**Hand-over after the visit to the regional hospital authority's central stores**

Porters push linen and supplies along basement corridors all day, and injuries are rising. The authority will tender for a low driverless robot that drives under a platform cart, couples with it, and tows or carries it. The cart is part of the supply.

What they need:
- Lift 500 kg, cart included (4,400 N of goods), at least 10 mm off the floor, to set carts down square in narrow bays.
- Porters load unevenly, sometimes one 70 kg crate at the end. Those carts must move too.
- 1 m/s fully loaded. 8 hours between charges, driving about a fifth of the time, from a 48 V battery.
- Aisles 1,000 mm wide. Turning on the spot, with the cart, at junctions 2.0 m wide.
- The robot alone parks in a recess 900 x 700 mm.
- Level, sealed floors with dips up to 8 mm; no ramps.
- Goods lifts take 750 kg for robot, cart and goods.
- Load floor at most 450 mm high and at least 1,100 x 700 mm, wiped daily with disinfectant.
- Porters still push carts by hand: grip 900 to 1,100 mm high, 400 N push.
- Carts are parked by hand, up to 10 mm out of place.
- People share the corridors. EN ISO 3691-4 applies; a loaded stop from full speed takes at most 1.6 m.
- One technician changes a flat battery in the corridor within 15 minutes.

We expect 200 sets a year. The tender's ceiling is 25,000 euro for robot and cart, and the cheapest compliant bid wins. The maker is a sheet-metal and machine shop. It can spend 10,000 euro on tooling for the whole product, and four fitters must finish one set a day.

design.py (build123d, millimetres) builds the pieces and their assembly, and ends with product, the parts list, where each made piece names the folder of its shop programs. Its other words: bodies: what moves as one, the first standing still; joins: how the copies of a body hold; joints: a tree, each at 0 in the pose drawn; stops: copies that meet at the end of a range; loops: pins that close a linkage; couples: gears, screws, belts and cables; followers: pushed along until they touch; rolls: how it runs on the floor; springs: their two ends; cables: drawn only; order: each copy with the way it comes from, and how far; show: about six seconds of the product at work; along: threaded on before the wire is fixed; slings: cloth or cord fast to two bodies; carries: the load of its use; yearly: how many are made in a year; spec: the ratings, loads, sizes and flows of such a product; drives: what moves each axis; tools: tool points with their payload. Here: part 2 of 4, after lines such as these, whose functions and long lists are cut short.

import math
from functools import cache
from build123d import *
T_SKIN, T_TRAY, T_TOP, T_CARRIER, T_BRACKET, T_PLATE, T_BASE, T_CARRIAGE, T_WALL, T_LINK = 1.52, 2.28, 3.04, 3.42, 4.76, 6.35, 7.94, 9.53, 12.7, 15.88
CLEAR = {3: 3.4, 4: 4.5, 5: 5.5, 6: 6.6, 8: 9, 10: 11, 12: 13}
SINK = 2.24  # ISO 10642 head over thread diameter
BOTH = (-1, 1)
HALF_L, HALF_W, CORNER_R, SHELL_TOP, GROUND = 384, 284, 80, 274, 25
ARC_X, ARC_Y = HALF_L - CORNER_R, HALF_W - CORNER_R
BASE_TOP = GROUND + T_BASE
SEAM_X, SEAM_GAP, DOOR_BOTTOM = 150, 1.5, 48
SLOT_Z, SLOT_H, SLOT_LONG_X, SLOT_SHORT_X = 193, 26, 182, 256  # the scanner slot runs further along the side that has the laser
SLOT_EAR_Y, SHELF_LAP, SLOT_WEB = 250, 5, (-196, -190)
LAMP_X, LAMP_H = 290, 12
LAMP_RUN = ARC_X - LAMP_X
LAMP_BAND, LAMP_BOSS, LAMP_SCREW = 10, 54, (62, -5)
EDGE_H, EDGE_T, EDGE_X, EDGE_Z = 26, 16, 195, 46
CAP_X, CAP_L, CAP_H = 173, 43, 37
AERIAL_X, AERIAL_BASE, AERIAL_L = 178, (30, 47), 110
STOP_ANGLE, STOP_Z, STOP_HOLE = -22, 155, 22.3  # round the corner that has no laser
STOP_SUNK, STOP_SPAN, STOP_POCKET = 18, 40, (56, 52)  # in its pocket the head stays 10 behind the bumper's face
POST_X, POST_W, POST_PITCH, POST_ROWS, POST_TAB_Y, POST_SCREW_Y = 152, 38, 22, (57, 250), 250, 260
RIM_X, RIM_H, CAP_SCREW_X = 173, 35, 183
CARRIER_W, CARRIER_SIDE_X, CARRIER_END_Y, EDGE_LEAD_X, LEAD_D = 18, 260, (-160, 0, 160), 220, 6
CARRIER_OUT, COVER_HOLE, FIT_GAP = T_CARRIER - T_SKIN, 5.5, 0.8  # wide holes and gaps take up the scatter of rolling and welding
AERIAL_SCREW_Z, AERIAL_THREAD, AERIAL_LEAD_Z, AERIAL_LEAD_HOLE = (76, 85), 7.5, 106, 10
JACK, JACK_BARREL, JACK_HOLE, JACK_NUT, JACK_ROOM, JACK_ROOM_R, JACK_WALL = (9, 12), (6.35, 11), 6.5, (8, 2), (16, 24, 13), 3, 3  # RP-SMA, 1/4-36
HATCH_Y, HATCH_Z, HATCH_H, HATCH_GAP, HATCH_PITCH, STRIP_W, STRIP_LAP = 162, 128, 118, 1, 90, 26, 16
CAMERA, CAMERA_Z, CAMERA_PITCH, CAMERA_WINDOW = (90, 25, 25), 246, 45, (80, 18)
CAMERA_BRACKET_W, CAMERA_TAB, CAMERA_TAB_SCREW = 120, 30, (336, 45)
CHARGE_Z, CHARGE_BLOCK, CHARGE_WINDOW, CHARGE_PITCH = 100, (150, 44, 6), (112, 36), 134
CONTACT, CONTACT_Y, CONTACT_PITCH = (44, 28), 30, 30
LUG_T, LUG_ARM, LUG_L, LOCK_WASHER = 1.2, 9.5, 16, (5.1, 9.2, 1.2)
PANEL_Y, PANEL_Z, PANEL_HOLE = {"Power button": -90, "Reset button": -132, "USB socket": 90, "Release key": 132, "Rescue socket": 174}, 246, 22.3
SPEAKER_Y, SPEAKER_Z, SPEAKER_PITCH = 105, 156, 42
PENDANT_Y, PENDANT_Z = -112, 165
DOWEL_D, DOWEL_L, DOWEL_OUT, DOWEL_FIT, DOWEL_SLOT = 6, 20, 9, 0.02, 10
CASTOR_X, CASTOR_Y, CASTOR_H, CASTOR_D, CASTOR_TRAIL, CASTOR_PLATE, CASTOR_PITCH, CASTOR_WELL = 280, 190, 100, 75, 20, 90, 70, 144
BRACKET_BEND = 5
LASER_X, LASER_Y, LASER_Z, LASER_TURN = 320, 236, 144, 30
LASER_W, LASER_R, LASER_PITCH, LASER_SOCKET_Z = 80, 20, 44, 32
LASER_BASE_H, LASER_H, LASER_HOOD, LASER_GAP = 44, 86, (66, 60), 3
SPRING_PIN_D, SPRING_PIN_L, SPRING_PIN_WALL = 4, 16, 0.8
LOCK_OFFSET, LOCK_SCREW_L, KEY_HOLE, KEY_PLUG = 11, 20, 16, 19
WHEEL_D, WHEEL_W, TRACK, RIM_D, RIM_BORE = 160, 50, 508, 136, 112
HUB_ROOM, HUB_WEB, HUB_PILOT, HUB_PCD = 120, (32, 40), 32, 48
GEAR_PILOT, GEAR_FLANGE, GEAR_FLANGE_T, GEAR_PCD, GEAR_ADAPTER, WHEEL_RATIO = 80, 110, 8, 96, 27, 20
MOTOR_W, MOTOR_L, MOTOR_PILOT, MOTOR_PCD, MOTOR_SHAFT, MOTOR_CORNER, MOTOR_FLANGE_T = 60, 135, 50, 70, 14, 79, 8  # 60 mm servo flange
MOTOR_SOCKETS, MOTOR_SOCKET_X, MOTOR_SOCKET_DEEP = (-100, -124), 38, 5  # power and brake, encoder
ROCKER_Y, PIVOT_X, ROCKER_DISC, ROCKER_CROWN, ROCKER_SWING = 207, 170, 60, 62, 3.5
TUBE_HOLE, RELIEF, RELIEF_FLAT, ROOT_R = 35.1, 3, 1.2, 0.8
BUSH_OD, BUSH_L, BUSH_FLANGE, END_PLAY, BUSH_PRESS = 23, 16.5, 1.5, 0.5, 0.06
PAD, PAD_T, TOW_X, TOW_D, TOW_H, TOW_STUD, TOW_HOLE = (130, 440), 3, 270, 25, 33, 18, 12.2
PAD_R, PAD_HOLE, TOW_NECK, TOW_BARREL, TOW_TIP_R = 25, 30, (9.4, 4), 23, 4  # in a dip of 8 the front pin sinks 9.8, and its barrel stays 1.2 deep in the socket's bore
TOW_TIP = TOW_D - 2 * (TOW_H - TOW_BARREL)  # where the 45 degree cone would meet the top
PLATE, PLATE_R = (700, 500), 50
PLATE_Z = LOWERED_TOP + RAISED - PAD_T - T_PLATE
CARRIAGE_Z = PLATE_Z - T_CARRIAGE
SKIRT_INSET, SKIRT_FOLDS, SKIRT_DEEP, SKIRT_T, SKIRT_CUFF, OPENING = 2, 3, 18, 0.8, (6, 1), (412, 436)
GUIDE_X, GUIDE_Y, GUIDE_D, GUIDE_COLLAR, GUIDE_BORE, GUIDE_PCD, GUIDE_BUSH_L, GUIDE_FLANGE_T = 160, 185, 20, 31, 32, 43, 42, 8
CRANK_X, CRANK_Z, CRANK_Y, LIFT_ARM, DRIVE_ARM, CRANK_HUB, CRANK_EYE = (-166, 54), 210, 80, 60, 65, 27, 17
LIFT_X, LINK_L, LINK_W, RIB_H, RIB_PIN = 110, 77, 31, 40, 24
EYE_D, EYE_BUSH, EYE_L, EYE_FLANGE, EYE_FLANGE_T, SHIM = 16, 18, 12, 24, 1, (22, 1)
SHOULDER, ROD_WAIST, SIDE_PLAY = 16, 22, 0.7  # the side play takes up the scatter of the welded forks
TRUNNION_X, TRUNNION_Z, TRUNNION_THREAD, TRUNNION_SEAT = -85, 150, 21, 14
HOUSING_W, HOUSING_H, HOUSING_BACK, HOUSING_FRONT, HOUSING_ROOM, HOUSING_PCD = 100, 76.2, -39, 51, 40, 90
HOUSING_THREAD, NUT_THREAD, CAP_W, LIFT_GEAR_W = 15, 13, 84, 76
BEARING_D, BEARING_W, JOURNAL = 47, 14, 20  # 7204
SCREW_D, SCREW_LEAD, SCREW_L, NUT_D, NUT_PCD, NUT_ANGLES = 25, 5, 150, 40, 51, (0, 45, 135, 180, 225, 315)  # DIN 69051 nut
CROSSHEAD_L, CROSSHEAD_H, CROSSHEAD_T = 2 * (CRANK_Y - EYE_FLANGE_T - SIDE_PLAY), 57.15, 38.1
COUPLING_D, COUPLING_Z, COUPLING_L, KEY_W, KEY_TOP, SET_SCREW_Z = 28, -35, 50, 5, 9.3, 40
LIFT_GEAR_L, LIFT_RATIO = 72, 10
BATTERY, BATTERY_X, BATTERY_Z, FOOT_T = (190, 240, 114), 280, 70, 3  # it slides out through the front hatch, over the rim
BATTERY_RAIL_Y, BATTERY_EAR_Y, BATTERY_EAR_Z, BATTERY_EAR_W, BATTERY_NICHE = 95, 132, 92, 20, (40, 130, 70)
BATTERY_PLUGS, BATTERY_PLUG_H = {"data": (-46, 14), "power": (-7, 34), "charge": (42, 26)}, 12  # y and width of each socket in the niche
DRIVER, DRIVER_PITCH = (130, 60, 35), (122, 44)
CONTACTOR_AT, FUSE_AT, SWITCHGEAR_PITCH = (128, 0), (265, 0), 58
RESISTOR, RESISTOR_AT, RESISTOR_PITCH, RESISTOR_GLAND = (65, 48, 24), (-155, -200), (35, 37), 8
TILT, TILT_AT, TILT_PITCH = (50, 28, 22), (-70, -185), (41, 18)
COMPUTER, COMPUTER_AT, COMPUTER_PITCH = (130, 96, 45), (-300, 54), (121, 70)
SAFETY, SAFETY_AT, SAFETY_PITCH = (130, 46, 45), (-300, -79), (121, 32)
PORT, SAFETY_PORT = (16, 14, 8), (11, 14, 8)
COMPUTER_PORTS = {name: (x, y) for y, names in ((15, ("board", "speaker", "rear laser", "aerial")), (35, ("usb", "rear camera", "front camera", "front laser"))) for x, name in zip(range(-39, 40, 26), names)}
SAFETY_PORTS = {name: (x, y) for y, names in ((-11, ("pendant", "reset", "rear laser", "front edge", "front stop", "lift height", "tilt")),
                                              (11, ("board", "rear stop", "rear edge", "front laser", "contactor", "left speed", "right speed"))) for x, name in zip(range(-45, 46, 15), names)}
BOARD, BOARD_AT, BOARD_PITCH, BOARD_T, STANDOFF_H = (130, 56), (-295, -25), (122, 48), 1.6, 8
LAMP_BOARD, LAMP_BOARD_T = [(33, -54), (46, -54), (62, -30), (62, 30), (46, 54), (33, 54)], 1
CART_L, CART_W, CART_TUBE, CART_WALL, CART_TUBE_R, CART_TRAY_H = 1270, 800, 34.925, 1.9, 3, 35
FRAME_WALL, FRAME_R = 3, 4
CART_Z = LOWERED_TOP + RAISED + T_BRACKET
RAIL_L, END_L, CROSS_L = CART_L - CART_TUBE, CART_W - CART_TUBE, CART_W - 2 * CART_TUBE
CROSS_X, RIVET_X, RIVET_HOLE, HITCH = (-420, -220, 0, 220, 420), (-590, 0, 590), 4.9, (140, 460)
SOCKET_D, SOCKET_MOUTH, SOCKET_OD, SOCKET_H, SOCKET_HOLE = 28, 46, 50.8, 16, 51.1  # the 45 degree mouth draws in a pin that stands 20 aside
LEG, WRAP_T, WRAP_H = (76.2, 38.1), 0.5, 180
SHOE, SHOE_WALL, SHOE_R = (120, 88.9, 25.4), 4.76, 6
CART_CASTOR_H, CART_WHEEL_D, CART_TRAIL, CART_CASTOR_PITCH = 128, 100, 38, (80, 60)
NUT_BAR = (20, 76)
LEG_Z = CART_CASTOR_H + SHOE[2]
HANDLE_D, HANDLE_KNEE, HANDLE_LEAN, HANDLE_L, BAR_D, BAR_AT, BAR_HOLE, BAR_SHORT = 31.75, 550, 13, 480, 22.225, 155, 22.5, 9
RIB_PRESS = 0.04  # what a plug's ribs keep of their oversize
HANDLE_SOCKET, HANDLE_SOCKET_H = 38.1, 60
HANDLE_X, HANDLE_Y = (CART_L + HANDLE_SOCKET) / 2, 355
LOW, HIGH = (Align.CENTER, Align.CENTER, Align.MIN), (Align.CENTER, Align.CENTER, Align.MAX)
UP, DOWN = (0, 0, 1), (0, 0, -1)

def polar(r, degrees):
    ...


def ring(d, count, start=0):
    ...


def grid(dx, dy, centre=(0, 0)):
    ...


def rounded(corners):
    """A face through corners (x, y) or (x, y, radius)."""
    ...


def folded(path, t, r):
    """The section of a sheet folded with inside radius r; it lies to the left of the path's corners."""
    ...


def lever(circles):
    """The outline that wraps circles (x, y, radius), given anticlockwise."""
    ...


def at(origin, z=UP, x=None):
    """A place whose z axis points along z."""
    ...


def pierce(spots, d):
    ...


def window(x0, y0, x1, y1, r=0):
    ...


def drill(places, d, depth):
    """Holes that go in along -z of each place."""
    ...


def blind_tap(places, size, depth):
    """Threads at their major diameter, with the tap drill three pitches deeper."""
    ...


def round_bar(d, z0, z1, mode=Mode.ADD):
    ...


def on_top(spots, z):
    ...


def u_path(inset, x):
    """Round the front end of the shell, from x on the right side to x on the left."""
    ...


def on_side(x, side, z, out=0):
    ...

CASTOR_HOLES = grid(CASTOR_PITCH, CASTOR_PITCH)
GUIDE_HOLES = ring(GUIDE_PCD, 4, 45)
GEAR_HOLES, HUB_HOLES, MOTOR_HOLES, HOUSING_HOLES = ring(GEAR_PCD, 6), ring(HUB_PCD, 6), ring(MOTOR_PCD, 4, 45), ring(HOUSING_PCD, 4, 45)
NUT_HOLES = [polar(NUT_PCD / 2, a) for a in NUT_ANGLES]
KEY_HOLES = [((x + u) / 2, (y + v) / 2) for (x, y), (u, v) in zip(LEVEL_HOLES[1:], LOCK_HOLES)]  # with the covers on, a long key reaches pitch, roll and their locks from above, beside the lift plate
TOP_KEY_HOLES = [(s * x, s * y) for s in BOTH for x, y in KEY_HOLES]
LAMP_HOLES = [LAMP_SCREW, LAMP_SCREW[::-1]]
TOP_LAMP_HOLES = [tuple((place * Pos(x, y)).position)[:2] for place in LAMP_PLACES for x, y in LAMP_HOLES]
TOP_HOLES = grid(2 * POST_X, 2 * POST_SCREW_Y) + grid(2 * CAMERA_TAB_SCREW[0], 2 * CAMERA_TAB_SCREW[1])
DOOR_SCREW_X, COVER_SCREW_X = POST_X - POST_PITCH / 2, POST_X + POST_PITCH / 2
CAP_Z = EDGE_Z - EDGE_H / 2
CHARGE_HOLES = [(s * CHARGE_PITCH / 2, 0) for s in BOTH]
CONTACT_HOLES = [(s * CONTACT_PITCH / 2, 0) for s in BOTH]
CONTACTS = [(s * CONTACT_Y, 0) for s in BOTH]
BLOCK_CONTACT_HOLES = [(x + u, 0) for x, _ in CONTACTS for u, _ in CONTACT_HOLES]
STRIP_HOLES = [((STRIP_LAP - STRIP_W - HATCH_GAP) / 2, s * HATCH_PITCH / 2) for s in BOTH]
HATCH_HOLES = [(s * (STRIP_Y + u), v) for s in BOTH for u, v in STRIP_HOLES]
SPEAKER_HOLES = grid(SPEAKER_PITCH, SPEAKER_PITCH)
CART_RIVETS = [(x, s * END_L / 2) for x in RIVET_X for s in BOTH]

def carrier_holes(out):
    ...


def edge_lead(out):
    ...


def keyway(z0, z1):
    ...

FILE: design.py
def make_skirt():
    """A bellows from the top cover up to the plate's rim, with a flat cuff at each end."""
    low, (cuff, cuff_t) = SHELL_TOP + T_TOP, SKIRT_CUFF
    step = (PLATE_Z - low - 2 * cuff_t) / (2 * SKIRT_FOLDS)

    def rim(inset, z):
        inset += SKIRT_INSET
        return Pos(0, 0, z) * rounded([(x, y, PLATE_R - inset) for k in (0, 2, 3, 1) for x, y in [grid(PLATE[0] - 2 * inset, PLATE[1] - 2 * inset)[k]]])

    with BuildPart() as skirt:
        for wall, mode in ((0, Mode.ADD), (2 * SKIRT_T, Mode.SUBTRACT)):
            loft([rim(wall + k % 2 * SKIRT_DEEP, low + cuff_t + k * step) for k in range(2 * SKIRT_FOLDS + 1)], ruled=True, mode=mode)
        for z in (low, PLATE_Z - cuff_t):
            extrude(rim(0, z) - rim(cuff, z), amount=cuff_t)
    return skirt.part


def make_pad():
    with BuildPart() as pad:
        with BuildSketch():
            RectangleRounded(*PAD, PAD_R)
            pierce([(0, 0)], PAD_HOLE)
        extrude(amount=PAD_T)
    return pad.part


def make_tow_pin():
    """Its round-nosed cone leads it into the cart's socket; the M12 stud points down."""
    with BuildPart() as pin:
        with BuildSketch(Plane.XZ):
            add(rounded([(0, -TOW_STUD), (4.8, -TOW_STUD), (6, 1.2 - TOW_STUD), (6, -TOW_NECK[1]), (TOW_NECK[0] / 2, -RELIEF_FLAT), (TOW_NECK[0] / 2, 0, ROOT_R), (TOW_D / 2, 0),
                         (TOW_D / 2, TOW_BARREL), (TOW_TIP / 2, TOW_H, TOW_TIP_R), (0, TOW_H)]))
        revolve(axis=Axis.Z)
    return pin.part


# ================================================================ covers
def end_cover(rear):
    """Drawn at the front; the rear one is turned half round."""
    with BuildPart() as cover:
        with BuildSketch(Plane.XY.offset(BASE_TOP)):
            add(folded(u_path(0, SEAM_X), T_SKIN, CORNER_R - T_SKIN))
        extrude(amount=SHELL_TOP - BASE_TOP)
        with BuildSketch(Plane.XY.offset(SLOT_Z)):  # scanner slot
            add(rounded([(SLOT_SHORT_X, -400), (400, -400), (400, 400), (SLOT_LONG_X, 400), (SLOT_LONG_X, 0), (SLOT_SHORT_X, 0)]))
            window(ARC_X, SLOT_WEB[0], HALF_L + 1, SLOT_WEB[1])  # a web far from the laser keeps the slot's width in the rolls
        extrude(amount=SLOT_H, mode=Mode.SUBTRACT)
        with Locations(*[(ARC_X + CORNER_R / 2, s * (ARC_Y + CORNER_R / 2), SHELL_TOP) for s in BOTH]):  # notches for the lamps
            Box(CORNER_R + 2 * LAMP_RUN, CORNER_R + 2 * LAMP_RUN, LAMP_H + FIT_GAP, align=HIGH, mode=Mode.SUBTRACT)
        screws = [on_side(x, s, z) for s in BOTH for x, z in ((COVER_SCREW_X, POST_ROWS[0]), (COVER_SCREW_X, POST_ROWS[1]), (CAP_SCREW_X, POST_ROWS[0]))]
        drill(screws, COVER_HOLE, T_SKIN)
        with Locations((EDGE_X, 0, EDGE_Z + CARRIER_W / 2 + FIT_GAP)):  # it lifts out from behind the bumper, which stays on the chassis
            Box(HALF_L, 3 * HALF_W, EDGE_Z, align=(Align.MIN, Align.CENTER, Align.MAX), mode=Mode.SUBTRACT)
        with BuildSketch(Plane.XY.offset(STOP_Z)):  # window for the stop button
            with Locations((ARC_X, -ARC_Y)):
                add(rounded([(0, 0), *[polar(2 * CORNER_R, STOP_ANGLE + s * STOP_SPAN / 2) for s in BOTH]]))
        extrude(amount=STOP_POCKET[1] / 2, both=True, mode=Mode.SUBTRACT)
        with BuildSketch(Plane.YZ.offset(HALF_L)):  # the end face
            with Locations((0, CAMERA_Z)):
                SlotOverall(*CAMERA_WINDOW)
            with Locations((0, HATCH_Z)):
                RectangleRounded(2 * HATCH_Y, HATCH_H, 2 * HATCH_GAP)
            if rear:
                with Locations(*[(-y, PANEL_Z) for y in PANEL_Y.values()]):
                    Circle(PANEL_HOLE / 2)
        extrude(amount=-T_SKIN, mode=Mode.SUBTRACT)
        if not rear:
            drill([on_side(AERIAL_X, -1, z) for z in AERIAL_SCREW_Z], CLEAR[4], T_SKIN)
            drill([on_side(AERIAL_X, -1, AERIAL_LEAD_Z)], AERIAL_LEAD_HOLE, T_SKIN)
    return cover.part


def make_front_cover():
    return end_cover(False)


def make_rear_cover():
    return end_cover(True)


def make_stop_pocket():
    """A folded tray behind the cover's corner; z points outward, and its upper and lower rims follow the skin."""
    w, h = [side / 2 + T_SKIN for side in STOP_POCKET]
    skin, centre = CORNER_R - T_SKIN, STOP_SUNK + T_SKIN - CORNER_R
    with BuildPart() as pocket:
        for plane, half, run, rim in ((Plane.XZ, w, h, centre + math.sqrt(skin**2 - w**2)), (Plane.YZ, h, w, STOP_SUNK + 1)):
            with BuildSketch(plane):
                add(folded([(-half, rim), (-half, 0), (half, 0), (half, rim)], T_SKIN, T_SKIN))
            extrude(amount=run - 2 * T_SKIN - 0.5, both=True)
        with Locations(at((0, 0, centre), (0, 1, 0))):
            Cylinder(skin, 3 * h, mode=Mode.INTERSECT)
        drill([Pos(0, 0, T_SKIN)], STOP_HOLE, T_SKIN)
    return pocket.part


def make_hatch_strip():
    with BuildPart() as strip:
        with BuildSketch():
            RectangleRounded(STRIP_W, HATCH_H, 2)
            pierce(STRIP_HOLES, 4)
        extrude(amount=T_CARRIER)
    return strip.part


def hatch(rear):
    """It lies flush in the end face: the battery is behind the front one, the electronics behind the rear one."""
    with BuildPart() as panel:
        with BuildSketch():
            RectangleRounded(2 * (HATCH_Y - HATCH_GAP), HATCH_H - 2 * HATCH_GAP, HATCH_GAP)
            pierce(HATCH_HOLES, COVER_HOLE)
            if rear:
                with Locations((0, CHARGE_Z - HATCH_Z)):
                    RectangleRounded(*CHARGE_WINDOW, 6, mode=Mode.SUBTRACT)
                    pierce(CHARGE_HOLES, CLEAR[4])
                with Locations((-SPEAKER_Y, SPEAKER_Z - HATCH_Z)):
                    pierce(SPEAKER_HOLES, CLEAR[3])
                    pierce([(0, 0), *ring(18, 6), *ring(36, 12)], 5)
                pierce([(-PENDANT_Y, PENDANT_Z - HATCH_Z)], PANEL_HOLE)
            else:
                with GridLocations(0, 10, 1, 5):  # battery bay vents
                    SlotOverall(120, 4, mode=Mode.SUBTRACT)
        extrude(amount=T_SKIN)
    return panel.part


def make_front_hatch():
    return hatch(False)


def make_rear_hatch():
    return hatch(True)


def slot_shelf(hood):
    x, y, r = HALF_L - T_SKIN, HALF_W - T_SKIN, CORNER_R - T_SKIN
    back, ear_x, ear_y = SLOT_SHORT_X - SHELF_LAP, SLOT_LONG_X - SHELF_LAP, SLOT_EAR_Y - SHELF_LAP
    with BuildPart() as shelf:
        with BuildSketch():
            add(rounded([(back, -y), (x, -y, r), (x, y, r), (ear_x, y), (ear_x, ear_y, 2), (back, ear_y, 2)]))
            pierce([(LASER_X, LASER_Y)], hood + 2 * LASER_GAP)
            pierce(KEY_HOLES, KEY_HOLE)
        extrude(amount=T_SKIN)
    return shelf.part


def make_slot_floor():
    return slot_shelf(LASER_HOOD[0])


def make_slot_roof():
    return slot_shelf(LASER_HOOD[1] + LASER_GAP)


def make_slot_wall():
    y = HALF_W - T_SKIN
    with BuildPart() as wall:
        with BuildSketch():
            add(folded([(SLOT_SHORT_X, -y), (SLOT_SHORT_X, SLOT_EAR_Y), (SLOT_LONG_X, SLOT_EAR_Y), (SLOT_LONG_X, y)], T_SKIN, T_SKIN))
        extrude(amount=SLOT_H)
    return wall.part


CAMERA_BACK = HALF_L - T_SKIN - 0.5 - CAMERA[2]
CAMERA_TAB_HOLES = [Pos(CAMERA_TAB_SCREW[0], s * CAMERA_TAB_SCREW[1], SHELL_TOP) for s in BOTH]
CAMERA_HOLES = [at((CAMERA_BACK - T_BRACKET, s * CAMERA_PITCH / 2, CAMERA_Z), (-1, 0, 0)) for s in BOTH]


def make_camera_bracket():
    with BuildPart() as bracket:
        with BuildSketch(Plane.XZ):
            add(folded([(CAMERA_BACK, SLOT_Z + SLOT_H + T_SKIN), (CAMERA_BACK, SHELL_TOP), (CAMERA_BACK - CAMERA_TAB, SHELL_TOP)], T_BRACKET, BRACKET_BEND))
        extrude(amount=CAMERA_BRACKET_W / 2, both=True)
        drill(CAMERA_TAB_HOLES, 4, T_BRACKET)
        drill(CAMERA_HOLES, CLEAR[3], T_BRACKET)
    return bracket.part


DOOR_HOLES = [(s * DOOR_SCREW_X, z) for s in BOTH for z in POST_ROWS]


def make_door():
    x = SEAM_X - SEAM_GAP
    with BuildPart() as door:
        with BuildSketch():
            add(rounded([(-x, DOOR_BOTTOM, 2), (x, DOOR_BOTTOM, 2), (x, SHELL_TOP - 0.5, 2), (-x, SHELL_TOP - 0.5, 2)]))
            pierce(DOOR_HOLES, COVER_HOLE)
        extrude(amount=T_SKIN)
    return door.part


def make_top_cover():
    with BuildPart() as cover:
        with BuildSketch():
            RectangleRounded(2 * HALF_L, 2 * HALF_W, CORNER_R)
            RectangleRounded(*OPENING, 20, mode=Mode.SUBTRACT)
            pierce(TOP_HOLES, COVER_HOLE)
            pierce(TOP_LAMP_HOLES, 3)
            pierce(TOP_KEY_HOLES, KEY_HOLE)
        extrude(amount=T_TOP)
    return cover.part


def make_lamp_lens():
    """Its origin is the centre of the shell's corner."""
    end, inner = FIT_GAP - LAMP_RUN, CORNER_R - LAMP_BAND
    with BuildPart() as lens:
        with BuildSketch():
            add(rounded([(CORNER_R, end), (CORNER_R, CORNER_R, CORNER_R), (end, CORNER_R), (end, LAMP_BOSS, 2), (4, LAMP_BOSS, 2), (4, inner),
                         (inner, inner, inner - 4), (inner, 4), (LAMP_BOSS, 4, 2), (LAMP_BOSS, end, 2)]))
            pierce(LAMP_HOLES, CLEAR[3])
        extrude(amount=LAMP_H)
    return lens.part


LAMP_BOARD_HOLES = [tuple((Rot(0, 0, -45) * Pos(x, y)).position)[:2] for x, y in LAMP_HOLES]


def make_lamp_board():
    with BuildPart() as board:
        with BuildSketch():
            add(rounded(LAMP_BOARD))
            pierce(LAMP_BOARD_HOLES, 3.2)
        extrude(amount=LAMP_BOARD_T)
    return board.part


def make_edge_carrier():
    with BuildPart() as carrier:
        with BuildSketch(Plane.XY.offset(EDGE_Z)):
            add(folded(u_path(-CARRIER_OUT, EDGE_X + FIT_GAP), T_CARRIER, CORNER_R - T_SKIN))
        extrude(amount=CARRIER_W / 2, both=True)
        drill(carrier_holes(CARRIER_OUT), COVER_HOLE, T_CARRIER)
        drill(edge_lead(CARRIER_OUT), LEAD_D, T_CARRIER)
    return carrier.part


CAP_HOLES = [(x - CAP_X, POST_ROWS[0] - CAP_Z - CAP_H / 2) for x in (COVER_SCREW_X, CAP_SCREW_X)]
CAP_HOLE, CAP_SINK, BLOCK_EDGE = 5, (8.5, 8), 2


def make_edge_cap():
    with BuildPart() as cap:
        Box(CAP_L, CAP_H, EDGE_T, align=LOW)
        chamfer(cap.edges().group_by(Axis.Z)[-1], BLOCK_EDGE)
        with Locations(*on_top(CAP_HOLES, EDGE_T)):
            CounterBoreHole(CAP_HOLE / 2, CAP_SINK[0] / 2, CAP_SINK[1])
    return cap.part


AERIAL_MID = CAP_Z + CAP_H + AERIAL_BASE[1] / 2
AERIAL_BASE_HOLES = [at((0, z - AERIAL_MID, 0), DOWN) for z in AERIAL_SCREW_Z]
AERIAL_TOP = at((0, AERIAL_BASE[1] / 2, EDGE_T / 2), (0, 1, 0))
JACK_ROOM_Y = (AERIAL_BASE[1] - JACK_ROOM[1]) / 2 - JACK_WALL


def make_aerial_base():
    with BuildPart() as base:
        Box(*AERIAL_BASE, EDGE_T, align=LOW)
        chamfer(base.edges().group_by(Axis.Z)[-1], 1)
        with BuildSketch():  # the angled jack goes in from the back and up through the top
            with Locations((0, JACK_ROOM_Y)):
                RectangleRounded(*JACK_ROOM[:2], JACK_ROOM_R)
        extrude(amount=JACK_ROOM[2], mode=Mode.SUBTRACT)
        drill([AERIAL_TOP], JACK_HOLE, JACK_WALL)
        blind_tap(AERIAL_BASE_HOLES, 4, AERIAL_THREAD)
    return base.part


def make_charge_block():
    """It lies behind the hatch; through its windows the cable lugs bear on the copper itself."""
    with BuildPart() as block:
        with BuildSketch():
            RectangleRounded(*CHARGE_BLOCK[:2], 6)
            pierce(CHARGE_HOLES + BLOCK_CONTACT_HOLES, CLEAR[4])
            for x, _ in CONTACTS:
                window(x - 6.5, -7, x + 6.5, LUG_ARM + 4.5, 2)
        extrude(amount=CHARGE_BLOCK[2])
    return block.part


def make_charge_contact():
    with BuildPart() as contact:
        with BuildSketch():
            RectangleRounded(*CONTACT, 4)
            pierce(CONTACT_HOLES, 4)
            pierce([(0, 0)], 5)
        extrude(amount=T_PLATE)
    return contact.part


# ================================================================ cart
def box_tube(w, h, wall, r):
    with BuildSketch() as section:
        RectangleRounded(w, h, r)
        RectangleRounded(w - 2 * wall, h - 2 * wall, r - wall, mode=Mode.SUBTRACT)
    return section.sketch


def round_tube(d):
    with BuildSketch() as section:
        Circle(d / 2)
        Circle(d / 2 - CART_WALL, mode=Mode.SUBTRACT)
    return section.sketch


def sawn(section, length, start=(0, 0), end=(0, 0)):
    """A length of stock along z; each cut is (mitre, bevel) in degrees."""
    with BuildPart() as stick:
        extrude(Pos(0, 0, -50) * section, amount=length + 100)
        for z, (mitre, bevel), keep in ((0, start, Keep.TOP), (length, end, Keep.BOTTOM)):
            split(bisect_by=Plane((0, 0, z), z_dir=(-math.tan(math.radians(mitre)), -math.tan(math.radians(bevel)), 1)), keep=keep)
    return stick.part


def frame_tube():
    return box_tube(CART_TUBE, CART_TUBE, FRAME_WALL, FRAME_R)


RAIL_HOLES = [at((0, -CART_TUBE / 2, RAIL_L / 2 + x), (0, -1, 0)) for x in RIVET_X]


def make_cart_rail():
    with BuildPart() as rail:
        add(sawn(frame_tube(), RAIL_L, (-45, 0), (45, 0)))
        drill(RAIL_HOLES, RIVET_HOLE, FRAME_WALL)
    return rail.part


def make_cart_end():
    return sawn(frame_tube(), END_L, (-45, 0), (45, 0))


def make_cart_cross():
    return sawn(frame_tube(), CROSS_L)


def make_hitch_plate():
    """One lies over each pad, under a cross member, and carries a socket."""
    with BuildPart() as plate:
        with BuildSketch():
            RectangleRounded(*HITCH, 20)
            pierce([(0, 0)], SOCKET_HOLE)
        extrude(amount=T_BRACKET)
    return plate.part


def make_hitch_socket():
    """Its mouth, at z = 0, is flush with the hitch plate's underside."""
    with BuildPart() as socket:
        with BuildSketch(Plane.XZ):
            add(rounded([(SOCKET_MOUTH / 2, 0), (SOCKET_OD / 2, 0), (SOCKET_OD / 2, SOCKET_H), (SOCKET_D / 2, SOCKET_H), (SOCKET_D / 2, (SOCKET_MOUTH - SOCKET_D) / 2)]))
        revolve(axis=Axis.Z)
    return socket.part


def make_cart_leg():
    return sawn(box_tube(*LEG, CART_WALL, CART_TUBE_R), CART_Z - LEG_Z)


def make_leg_wrap():
    x, y = LEG[0] / 2, LEG[1] / 2
    with BuildPart() as wrap:
        with BuildSketch():
            add(folded([(-0.2, y), (x, y), (x, -y), (-x, -y), (-x, y), (-0.8, y)], WRAP_T, CART_TUBE_R))
        extrude(amount=WRAP_H)
    return wrap.part


SHOE_HOLES = [at((y, -SHOE[2] / 2, SHOE[0] / 2 + x), (0, -1, 0)) for x, y in grid(*CART_CASTOR_PITCH)]


def make_cart_shoe():
    with BuildPart() as shoe:
        extrude(box_tube(SHOE[1], SHOE[2], SHOE_WALL, SHOE_R), amount=SHOE[0])
        drill(SHOE_HOLES, CLEAR[8], SHOE_WALL)
    return shoe.part


NUT_BAR_HOLES = [(0, s * CART_CASTOR_PITCH[1] / 2) for s in BOTH]


def make_nut_bar():
    """It lies across the inside of a shoe, where no spanner reaches, and takes two castor screws."""
    with BuildPart() as bar:
        with BuildSketch():
            RectangleRounded(*NUT_BAR, 3)
            pierce(NUT_BAR_HOLES, 8)
        extrude(amount=T_BASE)
    return bar.part


def make_cart_tray():
    """Four rims folded up, with open corners."""
    bend = 2 * T_SKIN
    with BuildPart() as tray:
        for plane, span, run in ((Plane.XZ, CART_L, CART_W), (Plane.YZ, CART_W, CART_L)):
            with BuildSketch(plane):
                add(folded([(-span / 2, CART_TRAY_H), (-span / 2, 0), (span / 2, 0), (span / 2, CART_TRAY_H)], T_SKIN, T_SKIN))
            extrude(amount=run / 2 - bend - 0.5, both=True)
        drill(on_top(CART_RIVETS, T_SKIN), RIVET_HOLE, T_SKIN)
    return tray.part


def make_handle_socket():
    """It is welded flat to the frame's end, all round, and holds the handle's foot at both mouths."""
    return sawn(box_tube(HANDLE_SOCKET, HANDLE_SOCKET, FRAME_WALL, FRAME_R), HANDLE_SOCKET_H)


def make_handle_foot():
    return sawn(round_tube(HANDLE_D), HANDLE_KNEE - CART_Z, end=(-HANDLE_LEAN / 2, 0))


def bar_hole(side):
    return [at((0, -side * HANDLE_D / 2, BAR_AT), (0, -side, 0))]


def handle_post(side):
    with BuildPart() as post:
        add(sawn(round_tube(HANDLE_D), HANDLE_L, (HANDLE_LEAN / 2, 0), (0, side * 45)))
        drill(bar_hole(side), BAR_HOLE, HANDLE_D / 2)
    return post.part


def make_right_handle_post():
    return handle_post(-1)


def make_left_handle_post():
    return handle_post(1)


def make_handle_grip():
    return sawn(round_tube(HANDLE_D), 2 * HANDLE_Y, (-45, 0), (45, 0))


def make_handle_bar():
    return sawn(round_tube(BAR_D), 2 * (HANDLE_Y - BAR_SHORT))


# ================================================================ standard parts
def hex_socket(z, flats, depth):
    with BuildSketch(Plane.XY.offset(z)) as socket:
        RegularPolygon(flats / 2, 6, major_radius=False)
    extrude(socket.sketch, amount=-depth, mode=Mode.SUBTRACT)


def shank(d, length):
    lead = min(0.12 * d, 0.6)
    return [(d / 2, lead - length), (d / 2 - lead, -length), (0, -length)]


@cache
def socket_screw(d, length):  # ISO 4762
    head, key = {3: (5.5, 2.5), 4: (7, 3), 5: (8.5, 4), 6: (10, 5), 8: (13, 6)}[d]
    with BuildPart() as screw:
        with BuildSketch(Plane.XZ):
            add(rounded([(0, d), (head / 2 - 0.08 * d, d), (head / 2, 0.9 * d), (head / 2, 0), (d / 2, 0), *shank(d, length)]))
        revolve(axis=Axis.Z)
        hex_socket(d, key, 0.55 * d)
    return screw.part


@cache
def button_screw(d, length):  # ISO 7380
    head, key, k = {3: 5.7, 4: 7.6, 8: 14}[d], {3: 2, 4: 2.5, 8: 5}[d], 0.55 * d
    with BuildPart() as screw:
        with BuildSketch(Plane.XZ):
            add(rounded([(0, k), (0.2 * head, k), (0.455 * head, 0.4 * k), (head / 2, 0.15 * k), (head / 2, 0), (d / 2, 0), *shank(d, length)]))
        revolve(axis=Axis.Z)
        hex_socket(k, key, 0.6 * k)
    return screw.part


@cache
def sunk_screw(d, length):  # ISO 10642
    with BuildPart() as screw:
        with BuildSketch(Plane.XZ):
            add(rounded([(0, 0), (SINK * d / 2, 0), (d / 2, (1 - SINK) * d / 2), *shank(d, length)]))
        revolve(axis=Axis.Z)
        hex_socket(0, d - 2, 0.44 * d)
    return screw.part


@cache
def shoulder_screw(length):  # ISO 7379, 16 x M12; the head's underside is z = 0
    r = (EYE_D - 0.04) / 2
    with BuildPart() as screw:
        with BuildSketch(Plane.XZ):
            add(rounded([(0, 11), (11, 11), (12, 10), (12, 0), (r, 0), (r, -length), (4.7, -length), (4.7, -length - 3), (6, -length - 3), *shank(12, length + 18)]))
        revolve(axis=Axis.Z)
        hex_socket(11, 8, 6)
    return screw.part


def set_screw(length):  # ISO 4026 M5
    with BuildPart() as screw:
        round_bar(5, -length, 0)
        chamfer(screw.edges().group_by(Axis.Z)[0], 0.75)
        hex_socket(0, 2.5, 2)
    return screw.part


@cache
def hex_nut(d, flats, height):
    with BuildPart() as nut:
        with BuildSketch():
            RegularPolygon(flats / 2, 6, major_radius=False)
            pierce([(0, 0)], d)
        extrude(amount=height)
    return nut.part


@cache
def sleeve(bore, outside, length, flange=0, flange_t=0):
    """A bush or ring from z = 0 down; a flange stands above z = 0 and counts in the length."""
    with BuildPart() as bush:
        round_bar(outside, flange_t - length, 0)
        if flange:
            round_bar(flange, 0, flange_t)
        round_bar(bore, -length, flange_t + 1, Mode.SUBTRACT)
    return bush.part


def make_dowel():  # ISO 2338
    with BuildPart() as dowel:
        round_bar(DOWEL_D, 0, DOWEL_L)
        chamfer(dowel.edges().filter_by(GeomType.CIRCLE), 0.6)
    return dowel.part


def make_spring_pin():  # ISO 8752, as it sits in its hole
    with BuildPart() as pin:
        round_bar(SPRING_PIN_D, -SPRING_PIN_L, 0)
        chamfer(pin.edges().filter_by(GeomType.CIRCLE), SPRING_PIN_WALL / 2)
        round_bar(SPRING_PIN_D - 2 * SPRING_PIN_WALL, -SPRING_PIN_L, 0, Mode.SUBTRACT)
        Box(0.5, SPRING_PIN_D, SPRING_PIN_L, align=(Align.CENTER, Align.MAX, Align.MAX), mode=Mode.SUBTRACT)
    return pin.part


def make_lock_washer():  # DIN 127, pressed flat
    bore, outside, thickness = LOCK_WASHER
    with BuildPart() as washer:
        round_bar(outside, 0, thickness)
        round_bar(bore, 0, thickness, Mode.SUBTRACT)
    return washer.part


def make_cable_lug():
    """The palm lies on z = 0; the barrel stands up beside it."""
    with BuildPart() as lug:
        with BuildSketch():
            add(lever([(0, 0, 5), (0, -LUG_ARM, 3)]))
            pierce([(0, 0)], 5.3)
        extrude(amount=LUG_T)
        with Locations((0, -LUG_ARM)):
            Cylinder(2.75, LUG_L, align=LOW)
    return lug.part


def make_grommet():
    """The panel's outer face is z = 0."""
    with BuildPart() as grommet:
        round_bar(AERIAL_LEAD_HOLE + 4, 0, 2)
        round_bar(AERIAL_LEAD_HOLE + 4, -T_SKIN - 2, -T_SKIN)
        round_bar(AERIAL_LEAD_HOLE, -T_SKIN, 0)
        round_bar(AERIAL_LEAD_HOLE - 3, -T_SKIN - 2, 2, Mode.SUBTRACT)
    return grommet.part


def make_eye_bush():
    return sleeve(EYE_D, EYE_BUSH + BUSH_PRESS, EYE_L, EYE_FLANGE, EYE_FLANGE_T)


def make_bearing_ring(outer):  # 7204 angular-contact bearing; the balls go with the outer ring
    with BuildPart() as race:
        if outer:
            round_bar(BEARING_D, 0, BEARING_W)
            round_bar(39, 0, BEARING_W, Mode.SUBTRACT)
            round_bar(39, 1, BEARING_W - 1)
        else:
            round_bar(29, 0, BEARING_W)
        round_bar(29.1 if outer else JOURNAL, 0, BEARING_W, Mode.SUBTRACT)
    return race.part


def make_lock_nut():  # KM4, M20 x 1
    with BuildPart() as nut:
        round_bar(32, 0, 5)
        round_bar(28, 5, 6)
        with PolarLocations(16, 4):
            Box(4, 4, 12, mode=Mode.SUBTRACT)
        round_bar(JOURNAL, 0, 6, Mode.SUBTRACT)
    return nut.part


def key_shape(z, length, mode):
    """A DIN 6885 key of 5 x 5 on the +x side of a 14 mm shaft."""
    with BuildSketch(Plane.YZ.offset(4)) as outline:
        with Locations((0, z)):
            SlotOverall(length, KEY_W, rotation=90)
    extrude(outline.sketch, amount=KEY_W, mode=mode)


SCREW_END, SCREW_KEY_Z = COUPLING_Z + COUPLING_L, 4


def make_key():
    with BuildPart() as key:
        key_shape(SCREW_KEY_Z, 16, Mode.ADD)
    return key.part


def make_ball_screw():
    with BuildPart() as screw:
        round_bar(SCREW_D, HOUSING_FRONT, HOUSING_FRONT + SCREW_L)
        round_bar(JOURNAL, SCREW_END, HOUSING_FRONT)
        round_bar(MOTOR_SHAFT, SCREW_END - 22, SCREW_END)
        ends = screw.edges().filter_by(GeomType.CIRCLE).sort_by(Axis.Z)
        chamfer([ends[0], ends[-1]], 0.8)
        key_shape(SCREW_KEY_Z, 16, Mode.SUBTRACT)
    return screw.part


def make_ball_nut():
    with BuildPart() as nut:
        round_bar(62, -10, 0)
        Box(62, 48, 20, mode=Mode.INTERSECT)
        round_bar(NUT_D - 0.02, 0, 41)
        chamfer(nut.edges().group_by(Axis.Z)[-1], 0.8)
        drill(on_top(NUT_HOLES, 0), CLEAR[6], 10)
        round_bar(SCREW_D, -10, 41, Mode.SUBTRACT)
    return nut.part

def make_guide_bush():  # flanged linear ball bush 20 x 32 x 42, flange uppermost
    with BuildPart() as bush:
        round_bar(GUIDE_BORE - 0.01, GUIDE_FLANGE_T - GUIDE_BUSH_L, 0)
        round_bar(54, 0, GUIDE_FLANGE_T)
        chamfer(bush.edges().group_by(Axis.Z)[0], 0.6)
        with Locations(*on_top(GUIDE_HOLES, GUIDE_FLANGE_T)):
            CounterBoreHole(2.75, 4.5, 5.1, GUIDE_FLANGE_T)
        round_bar(GUIDE_D + 0.04, -GUIDE_BUSH_L, GUIDE_FLANGE_T, Mode.SUBTRACT)
    return bush.part


def rubber_mount(d, height, stud, tapped):
    with BuildPart() as mount:
        round_bar(d, 0, height)
        round_bar(stud, -T_BASE + 0.4, 0)
        if tapped:
            round_bar(stud, height - 7, height, Mode.SUBTRACT)
    return mount.part


def make_standoff():
    with BuildPart() as standoff:
        add(hex_nut(3, 5.5, STANDOFF_H))
        round_bar(3, 0, 1.5)
        round_bar(3, -6, 0)
    return standoff.part


def tube_plug(rim, stem):
    with BuildPart() as plug:
        extrude(rim, amount=1.5)
        extrude(stem, amount=-10)
    return plug.part


def make_shoe_plug():
    return tube_plug(RectangleRounded(*SHOE[1:], SHOE_R), RectangleRounded(*[side - 2 * (SHOE_WALL - RIB_PRESS) for side in SHOE[1:]], SHOE_R - SHOE_WALL + RIB_PRESS))


def make_handle_plug():
    return tube_plug(Circle(HANDLE_D / 2), Circle(HANDLE_D / 2 - CART_WALL + RIB_PRESS))


def make_hole_plug():
    return tube_plug(Circle(KEY_PLUG / 2), Circle(KEY_HOLE / 2 + RIB_PRESS))


def make_blind_rivet():
    grip = T_SKIN + FRAME_WALL
    with BuildPart() as rivet:
        with BuildSketch(Plane.XZ):
            add(rounded([(0, 2), (2, 2), (5.05, 0.7), (5.05, 0), (2.4, 0), (2.4, -grip), (3.5, -grip - 0.2), (3.5, -grip - 2.5), (2.2, -grip - 6), (0, -grip - 6)]))
        revolve(axis=Axis.Z)
    return rivet.part


# ================================================================ bought units
def servo_square(z0, z1, scooped=False):
    with BuildSketch(Plane.XY.offset(z0)) as section:
        Rectangle(MOTOR_W, MOTOR_W)
        Circle(MOTOR_CORNER / 2, mode=Mode.INTERSECT)
        if scooped:  # room for the flange screws
            pierce(MOTOR_HOLES, 12)
    extrude(section.sketch, amount=z1 - z0)


def servo_socket(z):
    """A keyed socket within the circle of the motor's corners; its lead is plugged in once the drive is on the robot."""
    mouth = at((MOTOR_SOCKET_X, 0, z), (1, 0, 0))
    with Locations(mouth):
        Cylinder(6, MOTOR_SOCKET_X - MOTOR_W / 2 + 1, align=HIGH)
    drill([mouth], 9.5, MOTOR_SOCKET_DEEP)
    with Locations(mouth * Pos(4.75, 0)):
        Box(1.5, 1.5, MOTOR_SOCKET_DEEP, align=HIGH)


def make_servo_stator():
    with BuildPart() as stator:
        servo_square(-MOTOR_FLANGE_T, 0)
        drill(on_top(MOTOR_HOLES, 0), CLEAR[5], MOTOR_FLANGE_T)
        servo_square(-85, -MOTOR_FLANGE_T, True)
        round_bar(MOTOR_PILOT - 0.02, 0, 3)
        round_bar(31, -72, -16, Mode.SUBTRACT)
        round_bar(MOTOR_SHAFT + 0.1, -85, 3, Mode.SUBTRACT)
    return stator.part


def make_servo_brake():
    with BuildPart() as brake:
        servo_square(-112, -85, True)
        servo_socket(MOTOR_SOCKETS[0])
        round_bar(40.6, -96, -89, Mode.SUBTRACT)
        round_bar(MOTOR_SHAFT + 0.1, -112, -85, Mode.SUBTRACT)
    return brake.part


def make_servo_encoder():
    """The rear cap, with the board whose sensor faces the magnet on the rotor's tail."""
    with BuildPart() as cap:
        servo_square(-MOTOR_L, -112, True)
        servo_socket(MOTOR_SOCKETS[1])
        round_bar(48, 3 - MOTOR_L, -112, Mode.SUBTRACT)
        round_bar(48, -124, -122.4)
        with Locations((0, 0, -122.4)):
            Box(6, 6, 1.2, align=LOW)
        round_bar(30, -130, -124)
        round_bar(6, 3 - MOTOR_L, -130)
    return cap.part


def make_servo_rotor():
    with BuildPart() as rotor:
        round_bar(MOTOR_SHAFT, -117, 30)
        round_bar(30, -71.8, -16.2)
        round_bar(40, -95.5, -89.5)  # brake disc
        round_bar(8, -120, -117)  # encoder magnet
        key_shape(17, 20, Mode.ADD)
    return rotor.part


def motor_seat(z):
    """A reducer's recess and threads for the servo, in its face at z."""
    round_bar(MOTOR_PILOT, z, z + 3.5, Mode.SUBTRACT)
    round_bar(26.1, z, z + 36.2, Mode.SUBTRACT)
    drill([at((x, y, z), DOWN) for x, y in MOTOR_HOLES], 5, 11)


def make_reducer_input():
    """It sits on the servo's shaft; z = 0 is the servo's flange face."""
    with BuildPart() as hub:
        round_bar(26, 4, 36)
        round_bar(MOTOR_SHAFT, 4, 31, Mode.SUBTRACT)
        keyway(4, 31)
    return hub.part


GEAR_BACK = -T_WALL - GEAR_ADAPTER
GEAR_FACE = (TRACK - WHEEL_W) / 2 + HUB_WEB[0] - ROCKER_Y - T_WALL


def make_wheel_reducer_case():
    """z = 0 seats on the rocker's outer face."""
    with BuildPart() as case:
        servo_square(GEAR_BACK, -T_WALL)
        round_bar(GEAR_PILOT - 0.03, -T_WALL, GEAR_FACE - 5.5)
        round_bar(GEAR_FLANGE, 0, GEAR_FLANGE_T)
        drill(on_top(GEAR_HOLES, GEAR_FLANGE_T), CLEAR[8], GEAR_FLANGE_T)
        motor_seat(GEAR_BACK)
        round_bar(62.1, GEAR_BACK + 36.2, GEAR_FACE, Mode.SUBTRACT)
        round_bar(70.1, 7.9, 24.1, Mode.SUBTRACT)
    return case.part


def make_wheel_reducer_output():
    with BuildPart() as carrier:
        round_bar(62, GEAR_BACK + 36.4, GEAR_FACE)
        round_bar(70, 8, 24)
        round_bar(HUB_PILOT - 0.03, GEAR_FACE, GEAR_FACE + 5)
        drill(on_top(HUB_HOLES, GEAR_FACE), 6, 15)
    return carrier.part


def make_lift_reducer_case():
    """z = 0 seats on the screw housing."""
    with BuildPart() as case:
        with BuildSketch():
            RectangleRounded(LIFT_GEAR_W, LIFT_GEAR_W, 3)
            pierce(HOUSING_HOLES, CLEAR[6])
        extrude(amount=-GEAR_FLANGE_T)
        round_bar(HOUSING_ROOM - 0.02, 0, 3)
        round_bar(MOTOR_W - 1, GEAR_ADAPTER - LIFT_GEAR_L, -GEAR_FLANGE_T)
        servo_square(-LIFT_GEAR_L, GEAR_ADAPTER - LIFT_GEAR_L)
        motor_seat(-LIFT_GEAR_L)
        round_bar(44.1, 36.2 - LIFT_GEAR_L, -11.9, Mode.SUBTRACT)
        round_bar(17.1, -12, 3, Mode.SUBTRACT)
    return case.part


def make_lift_reducer_output():
    with BuildPart() as carrier:
        round_bar(44, 36.4 - LIFT_GEAR_L, -12)
        round_bar(17, -12, 3.5)
        round_bar(MOTOR_SHAFT, 3.5, 30)
        key_shape(17, 20, Mode.ADD)
    return carrier.part


def make_castor_plate():
    with BuildPart() as plate:
        with BuildSketch():
            RectangleRounded(CASTOR_PLATE, CASTOR_PLATE, 8)
            pierce(CASTOR_HOLES, CLEAR[8])
        extrude(amount=-6)
        round_bar(72, -11, -6)
        round_bar(20, -17, -11)
        round_bar(30, -20, -17)
    return plate.part


CASTOR_AXLE = at((-CASTOR_TRAIL, 0, CASTOR_D / 2 - CASTOR_H), (0, 1, 0))


def make_castor_fork():
    with BuildPart() as fork:
        round_bar(74, -23, -11.1)
        with BuildSketch(Plane.XZ):
            add(lever([(-22, -24, 3), (-CASTOR_TRAIL, CASTOR_D / 2 - CASTOR_H, 14), (26, -24, 3)]))
        extrude(amount=5.5, both=True)
        round_bar(20.1, -17, -11, Mode.SUBTRACT)
        round_bar(30.4, -20.2, -16.9, Mode.SUBTRACT)
        with Locations(CASTOR_AXLE):
            Cylinder(6.05, 12, mode=Mode.SUBTRACT)
    return fork.part


def make_castor_wheels():
    with BuildPart() as wheels:
        with BuildSketch(Plane.XZ):
            half = [(6, 5.8, 0), (CASTOR_D / 2, 5.8, 3), (CASTOR_D / 2, 28, 4), (28, 28, 0), (26, 24, 0), (9, 24, 0), (9, 27, 0), (0, 27, 0)]
            add(rounded(half + [(r, -z, f) for r, z, f in half[::-1]]))
        revolve(axis=Axis.Z)
    return wheels.part


CART_AXLE = at((-CART_TRAIL, 0, CART_WHEEL_D / 2 - CART_CASTOR_H), (0, 1, 0))
PEDAL_X, PEDAL_Z = -58, -23


def make_cart_castor_plate():
    with BuildPart() as plate:
        with BuildSketch():
            RectangleRounded(100, 85, 7.5)
            pierce(grid(*CART_CASTOR_PITCH), CLEAR[8])
        extrude(amount=-3)
        round_bar(58, -7.8, -3)
        round_bar(12, -15.7, -7.8)
        round_bar(18, -18.5, -15.7)
    return plate.part


def make_cart_castor_fork():
    with BuildPart() as fork:
        with BuildSketch(Plane.XZ):
            add(lever([(PEDAL_X, PEDAL_Z, 5), (-CART_TRAIL, CART_WHEEL_D / 2 - CART_CASTOR_H, 13), (28, -17, 4), (-30, -17, 4)]))
        extrude(amount=22.5, both=True)
        with Locations((0, 0, -15.5)):
            Box(200, 40, 100, align=HIGH, mode=Mode.SUBTRACT)
        round_bar(64, -13.1, -8)
        round_bar(12.2, -16, -8, Mode.SUBTRACT)
        with Locations(CART_AXLE):
            Cylinder(5, 50)
        for side in BOTH:
            with BuildSketch(Plane(CART_AXLE).offset(side * 22.5)):
                RegularPolygon(8, 6, major_radius=False)
            extrude(amount=side * 4)
        with BuildSketch(Plane.XZ):  # brake pedal
            add(folded([(PEDAL_X + 2, PEDAL_Z), (PEDAL_X - 20, PEDAL_Z), (PEDAL_X - 52, PEDAL_Z - 9)], 2.5, 5))
        extrude(amount=21, both=True)
    return fork.part


def make_cart_castor_wheel():
    with BuildPart() as wheel:
        with BuildSketch(Plane.XZ):
            half = [(5.1, 19.8, 0), (11, 19.8, 0), (11, 6.4, 0), (31, 6.4, 0), (31, 15, 0), (36, 15, 0)]
            add(rounded(half + [(r, -z, f) for r, z, f in half[::-1]]))
        revolve(axis=Axis.Z)
    return wheel.part


def make_cart_castor_tyre():
    with BuildPart() as tyre:
        with BuildSketch(Plane.XZ):
            add(rounded([(36, -16), (CART_WHEEL_D / 2, -16, 5), (CART_WHEEL_D / 2, 16, 5), (36, 16)]))
        revolve(axis=Axis.Z)
    return tyre.part


def make_battery():
    """Its nose, behind the front hatch, carries the ears, the sockets, the isolating breaker and the grip."""
    nose, (deep, wide, high) = BATTERY[0] / 2, BATTERY_NICHE
    with BuildPart() as pack:
        Box(*BATTERY, align=LOW)
        fillet(pack.edges().filter_by(Axis.X), 4)
        with BuildSketch(Plane.YZ.offset(nose)):
            with Locations((0, BATTERY_EAR_Z - BATTERY_Z)):
                RectangleRounded(2 * BATTERY_EAR_Y + BATTERY_EAR_W, BATTERY_EAR_W, 4)
                pierce([(s * BATTERY_EAR_Y, 0) for s in BOTH], CLEAR[6])
        extrude(amount=-FOOT_T)
        with Locations((nose - deep / 2, 0, 0)):
            Box(deep, wide, high, align=LOW, mode=Mode.SUBTRACT)
        for y, width in BATTERY_PLUGS.values():  # keyed sockets, mouths down
            with Locations((nose - deep / 2, y, high - BATTERY_PLUG_H)):
                Box(PORT[0], width, BATTERY_PLUG_H, align=LOW)
                Box(PORT[0] - 4, width - 4, PORT[2], align=LOW, mode=Mode.SUBTRACT)
        for y, room, bar in ((0, (110, 30, 20), (110, 8, 8)), (90, (24, 30, 20), (10, 8, 20))):  # grip; the breaker's toggle
            with Locations(at((nose, y, BATTERY[2] - 22), (1, 0, 0))):
                Box(*room, align=HIGH, mode=Mode.SUBTRACT)
                Box(*bar, align=HIGH)
    return pack.part


def flanged_case(size, pitch, ear, fins, fins_y=0, ports=(), port=PORT):
    """A case on a base plate whose ears stand out at both ends; keyed sockets are sunk in its top."""
    length, width, height = size
    with BuildPart() as case:
        with BuildSketch():
            RectangleRounded(length, width, 3)
            pierce(grid(*pitch), CLEAR[4])
        extrude(amount=FOOT_T)
        Box(length - 2 * ear, width, height, align=LOW)
        if fins:
            with Locations((0, fins_y, height)):
                with GridLocations(0, 8, 1, fins):
                    Box(length, 4, 6, align=HIGH, mode=Mode.SUBTRACT)
        for x, y in ports:
            with Locations((x, y, height)):
                Box(*port, align=HIGH, mode=Mode.SUBTRACT)
            with Locations((x + port[0] / 2, y, height)):
                Box(3, 4, port[2], align=HIGH)
    return case.part


def make_servo_driver():
    with BuildPart() as driver:
        add(flanged_case((DRIVER[0], DRIVER[1], DRIVER[2] - 8), DRIVER_PITCH, 9, 0))
        with GridLocations(22, 0, 5, 1):  # keyed sockets: encoder, limits and safe outputs; motor; control and release; minus and chopper; plus
            Box(16, 44, DRIVER[2], align=LOW)
    return driver.part


def make_converter():
    return flanged_case(DRIVER, DRIVER_PITCH, 9, 4)


def make_computer():
    return flanged_case(COMPUTER, COMPUTER_PITCH, 10, 6, -21, COMPUTER_PORTS.values())


def make_safety_controller():
    return flanged_case(SAFETY, SAFETY_PITCH, 10, 0, ports=SAFETY_PORTS.values(), port=SAFETY_PORT)


def make_tilt_sensor():
    return flanged_case(TILT, TILT_PITCH, 10, 0, ports=[(0, 0)], port=SAFETY_PORT)


RESISTOR_LEAD = at((RESISTOR[0] / 2 + RESISTOR_GLAND, 0, RESISTOR[2] / 2), (1, 0, 0))


def make_brake_resistor():
    """The base plate is its heat sink; its lead leaves a gland at one end."""
    length, width, height = RESISTOR
    with BuildPart() as resistor:
        with BuildSketch():
            RectangleRounded(length, width, 3)
            pierce(grid(*RESISTOR_PITCH), CLEAR[4])
        extrude(amount=FOOT_T)
        Box(length, RESISTOR_PITCH[1] - 10, height, align=LOW)
        with Locations((0, 0, height)):
            with GridLocations(0, 6, 1, 4):
                Box(length, 3, 3, align=HIGH, mode=Mode.SUBTRACT)
        with Locations(RESISTOR_LEAD):
            Cylinder(5, RESISTOR_GLAND, align=HIGH)
    return resistor.part


SWITCHGEAR_H, STUD_H, STUDS = (52, 30), 9, [(11, 0), (-11, 0), (0, 16), (0, -16)]  # in, out, branch, minus


def switchgear(body, height, studs):
    with BuildPart() as unit:
        with BuildSketch():
            SlotCenterToCenter(SWITCHGEAR_PITCH, 14, rotation=90)
            pierce([(0, s * SWITCHGEAR_PITCH / 2) for s in BOTH], CLEAR[4])
        extrude(amount=FOOT_T)
        extrude(body, amount=height - STUD_H)
        with Locations(*studs):
            Cylinder(5, height, align=LOW)
    return unit.part


def make_contactor():
    body = switchgear(Circle(20), SWITCHGEAR_H[0], STUDS[:2])
    with BuildPart() as contactor:
        add(body)
        with Locations((-20, 0, 6)):  # keyed socket for the coil and the mirror contact
            Box(12, PORT[1], 12, align=LOW)
    return contactor.part


def make_fuse_holder():
    return switchgear(Rectangle(44, 46), SWITCHGEAR_H[1], STUDS)


LASER_SOCKETS = [at((-LASER_W / 2 - 8, y, LASER_SOCKET_Z), (-1, 0, 0)) for y in (-10, 10)]  # M12, 12 poles: supply, OSSD pair and three pairs of field-select inputs; M12 Ethernet


def make_laser_base():
    """It looks along +x, where it is round; the sockets lie in the middle of its dead quarter."""
    half = LASER_W / 2
    with BuildPart() as base:
        with BuildSketch():
            add(rounded([(-half, -half, LASER_R), (half, -half, half), (half, half, half), (-half, half, LASER_R)]))
        extrude(amount=LASER_BASE_H)
        with Locations(*LASER_SOCKETS):
            Cylinder(6, 8, align=HIGH)
        drill([at((x, y, 0), DOWN) for x, y in grid(LASER_PITCH, LASER_PITCH)], 5, 9)
    return base.part


def make_laser_hood():
    with BuildPart() as hood:
        with Locations((0, 0, LASER_BASE_H)):
            Cone(LASER_HOOD[0] / 2, LASER_HOOD[1] / 2, LASER_H - LASER_BASE_H, align=LOW)
        fillet(hood.edges().group_by(Axis.Z)[-1], 2)
    return hood.part


def make_camera():
    with BuildPart() as camera:
        with BuildSketch():
            SlotOverall(*CAMERA[:2])
        extrude(amount=CAMERA[2])
        drill(on_top([(-25, 0), (0, 0), (25, 0)], CAMERA[2]), 10, 1)
        drill([at((s * CAMERA_PITCH / 2, 0, 0), DOWN) for s in BOTH], 3, 6)
    return camera.part


def panel_body(collar, deep):
    """A 22 mm panel fitting; the panel's outer face is z = 0."""
    with BuildPart() as body:
        round_bar(28, 0, collar)
        chamfer(body.edges().group_by(Axis.Z)[-1], 1)
        round_bar(22, -13, 0)
        round_bar(20, -deep, -13)
    return body.part


def make_stop_button():
    with BuildPart() as body:
        add(panel_body(6, 44))
        round_bar(16.2, -6, 6, Mode.SUBTRACT)
    return body.part


def make_stop_head():
    with BuildPart() as head:
        round_bar(32, 11, 24)
        fillet(head.edges().group_by(Axis.Z)[-1], 7)
        round_bar(16, -1, 11)
    return head.part


def make_power_button():
    with BuildPart() as button:
        add(panel_body(2.5, 32))
        round_bar(17, 2.5, 4)
    return button.part


def make_release_key():
    with BuildPart() as switch:
        add(panel_body(2.5, 32))
        Box(2.5, 9, 20, mode=Mode.SUBTRACT)  # keyhole
    return switch.part


def make_keyed_socket():
    with BuildPart() as socket:
        add(panel_body(2.5, 26))
        round_bar(15, -10, 2.5, Mode.SUBTRACT)
        with Locations((0, 7.5, -10)):  # key
            Box(2.5, 3, 10, align=LOW)
    return socket.part


def make_usb_socket():
    with BuildPart() as socket:
        add(panel_body(2.5, 26))
        Box(12.5, 5.2, 18, mode=Mode.SUBTRACT)  # USB 2.0 type A
    return socket.part


def make_speaker():
    with BuildPart() as speaker:
        with BuildSketch():
            RectangleRounded(52, 52, 5)
            pierce(SPEAKER_HOLES, CLEAR[3])
        extrude(amount=-2)
        with Locations((0, 0, -2)):
            Cone(14, 24, 18, align=HIGH)
        round_bar(40, -34, -20)
        Cone(8, 22, 12, align=HIGH, mode=Mode.SUBTRACT)
    return speaker.part


def make_limit_sensor():
    with BuildPart() as sensor:
        round_bar(12, 0, 42)
        round_bar(8, 42, 47)
    return sensor.part


def make_aerial():
    """It screws onto the jack, down to the jack's nut; z = 0 is the top of the base."""
    (bore, barrel), seat = JACK_BARREL, JACK_NUT[1]
    with BuildPart() as aerial:
        with BuildSketch(Plane.XZ):
            add(rounded([(0, barrel - JACK_WALL + 1), (bore / 2, barrel - JACK_WALL + 1), (bore / 2, seat), (5.5, seat), (5.5, 30), (3, AERIAL_L, 2), (0, AERIAL_L)]))
        revolve(axis=Axis.Z)
    return aerial.part


def make_aerial_jack():
    """Its shoulder is z = 0; the lead leaves the side of its body."""
    with BuildPart() as jack:
        Box(JACK[0], *JACK, align=HIGH)
        round_bar(JACK_BARREL[0], 0, JACK_BARREL[1])
    return jack.part


def make_safety_edge():
    """A rubber sensing profile, made to length; its channel takes the carrier and the screw heads."""
    h, c = EDGE_H / 2, CARRIER_W / 2
    with BuildPart() as edge:
        with BuildLine(Plane.XY.offset(EDGE_Z)) as path:
            FilletPolyline(*u_path(0, EDGE_X), radius=CORNER_R)
        with BuildSketch(Plane((EDGE_X, -HALF_W, EDGE_Z), (0, -1, 0), (-1, 0, 0))):
            half = [(CARRIER_OUT + 2.6, 4.5, 0), (CARRIER_OUT, 4.5, 0), (CARRIER_OUT, c, 0), (0, c, 0), (0, h, 0), (EDGE_T, h, 8)]
            add(rounded(half + [(u, -v, r) for u, v, r in half[::-1]]))
        sweep(path=path.line)
    return edge.part


# ================================================================ where everything stands
def on_plane(y, t, x=0, z=0, turn=0):
    """Stands a plate of thickness t upright along the robot, with its middle at y."""
    return at((x, y + t / 2, z), (0, -1, 0), (*polar(1, turn)[:1], 0, polar(1, turn)[1]))


def sideways(x, y, z, way=None):
    """A place whose z axis points out to the side that y lies on, or along way."""
    return at((x, y, z), (0, way or math.copysign(1, y), 0))


def spread(places, spots, z=0, flip=False):
    return [place * Pos(x, y, z) * Rot(180 * flip, 0, 0) for place in places for x, y in spots]


# the linkage, with the plate raised until its pads touch the cart
UPPER_PIN_Z = CARRIAGE_Z - RIB_PIN
REACH = (LIFT_X - CRANK_X[1], UPPER_PIN_Z - CRANK_Z)
CRANK_ANGLE = math.degrees(math.atan2(REACH[1], REACH[0]) - math.acos((LIFT_ARM**2 + math.hypot(*REACH) ** 2 - LINK_L**2) / (2 * LIFT_ARM * math.hypot(*REACH))))
LIFT_PINS = [(x + polar(LIFT_ARM, CRANK_ANGLE)[0], CRANK_Z + polar(LIFT_ARM, CRANK_ANGLE)[1]) for x in CRANK_X]
ROD_PINS = [(x + polar(DRIVE_ARM, CRANK_ANGLE - 90)[0], CRANK_Z + polar(DRIVE_ARM, CRANK_ANGLE - 90)[1]) for x in CRANK_X]
LINK_ANGLE = math.degrees(math.atan2(UPPER_PIN_Z - LIFT_PINS[1][1], LIFT_X - LIFT_PINS[1][0]))
SCREW_AXIS = Vector(ROD_PINS[1][0] - TRUNNION_X, 0, ROD_PINS[1][1] - TRUNNION_Z)
NUT_AT, SCREW_AXIS = SCREW_AXIS.length, tuple(SCREW_AXIS.normalized())
ACTUATOR = at((TRUNNION_X, 0, TRUNNION_Z), SCREW_AXIS, (0, -1, 0))
LINK_Y, ROD_Y, TRUNNION_Y = (CROSSHEAD_L - T_LINK) / 2, CRANK_Y + T_WALL + SHOULDER / 2, HOUSING_W / 2 + SIDE_PLAY + EYE_FLANGE_T

HOME, ENDS = [Location()], [Rot(0, 0, 180), Location()]
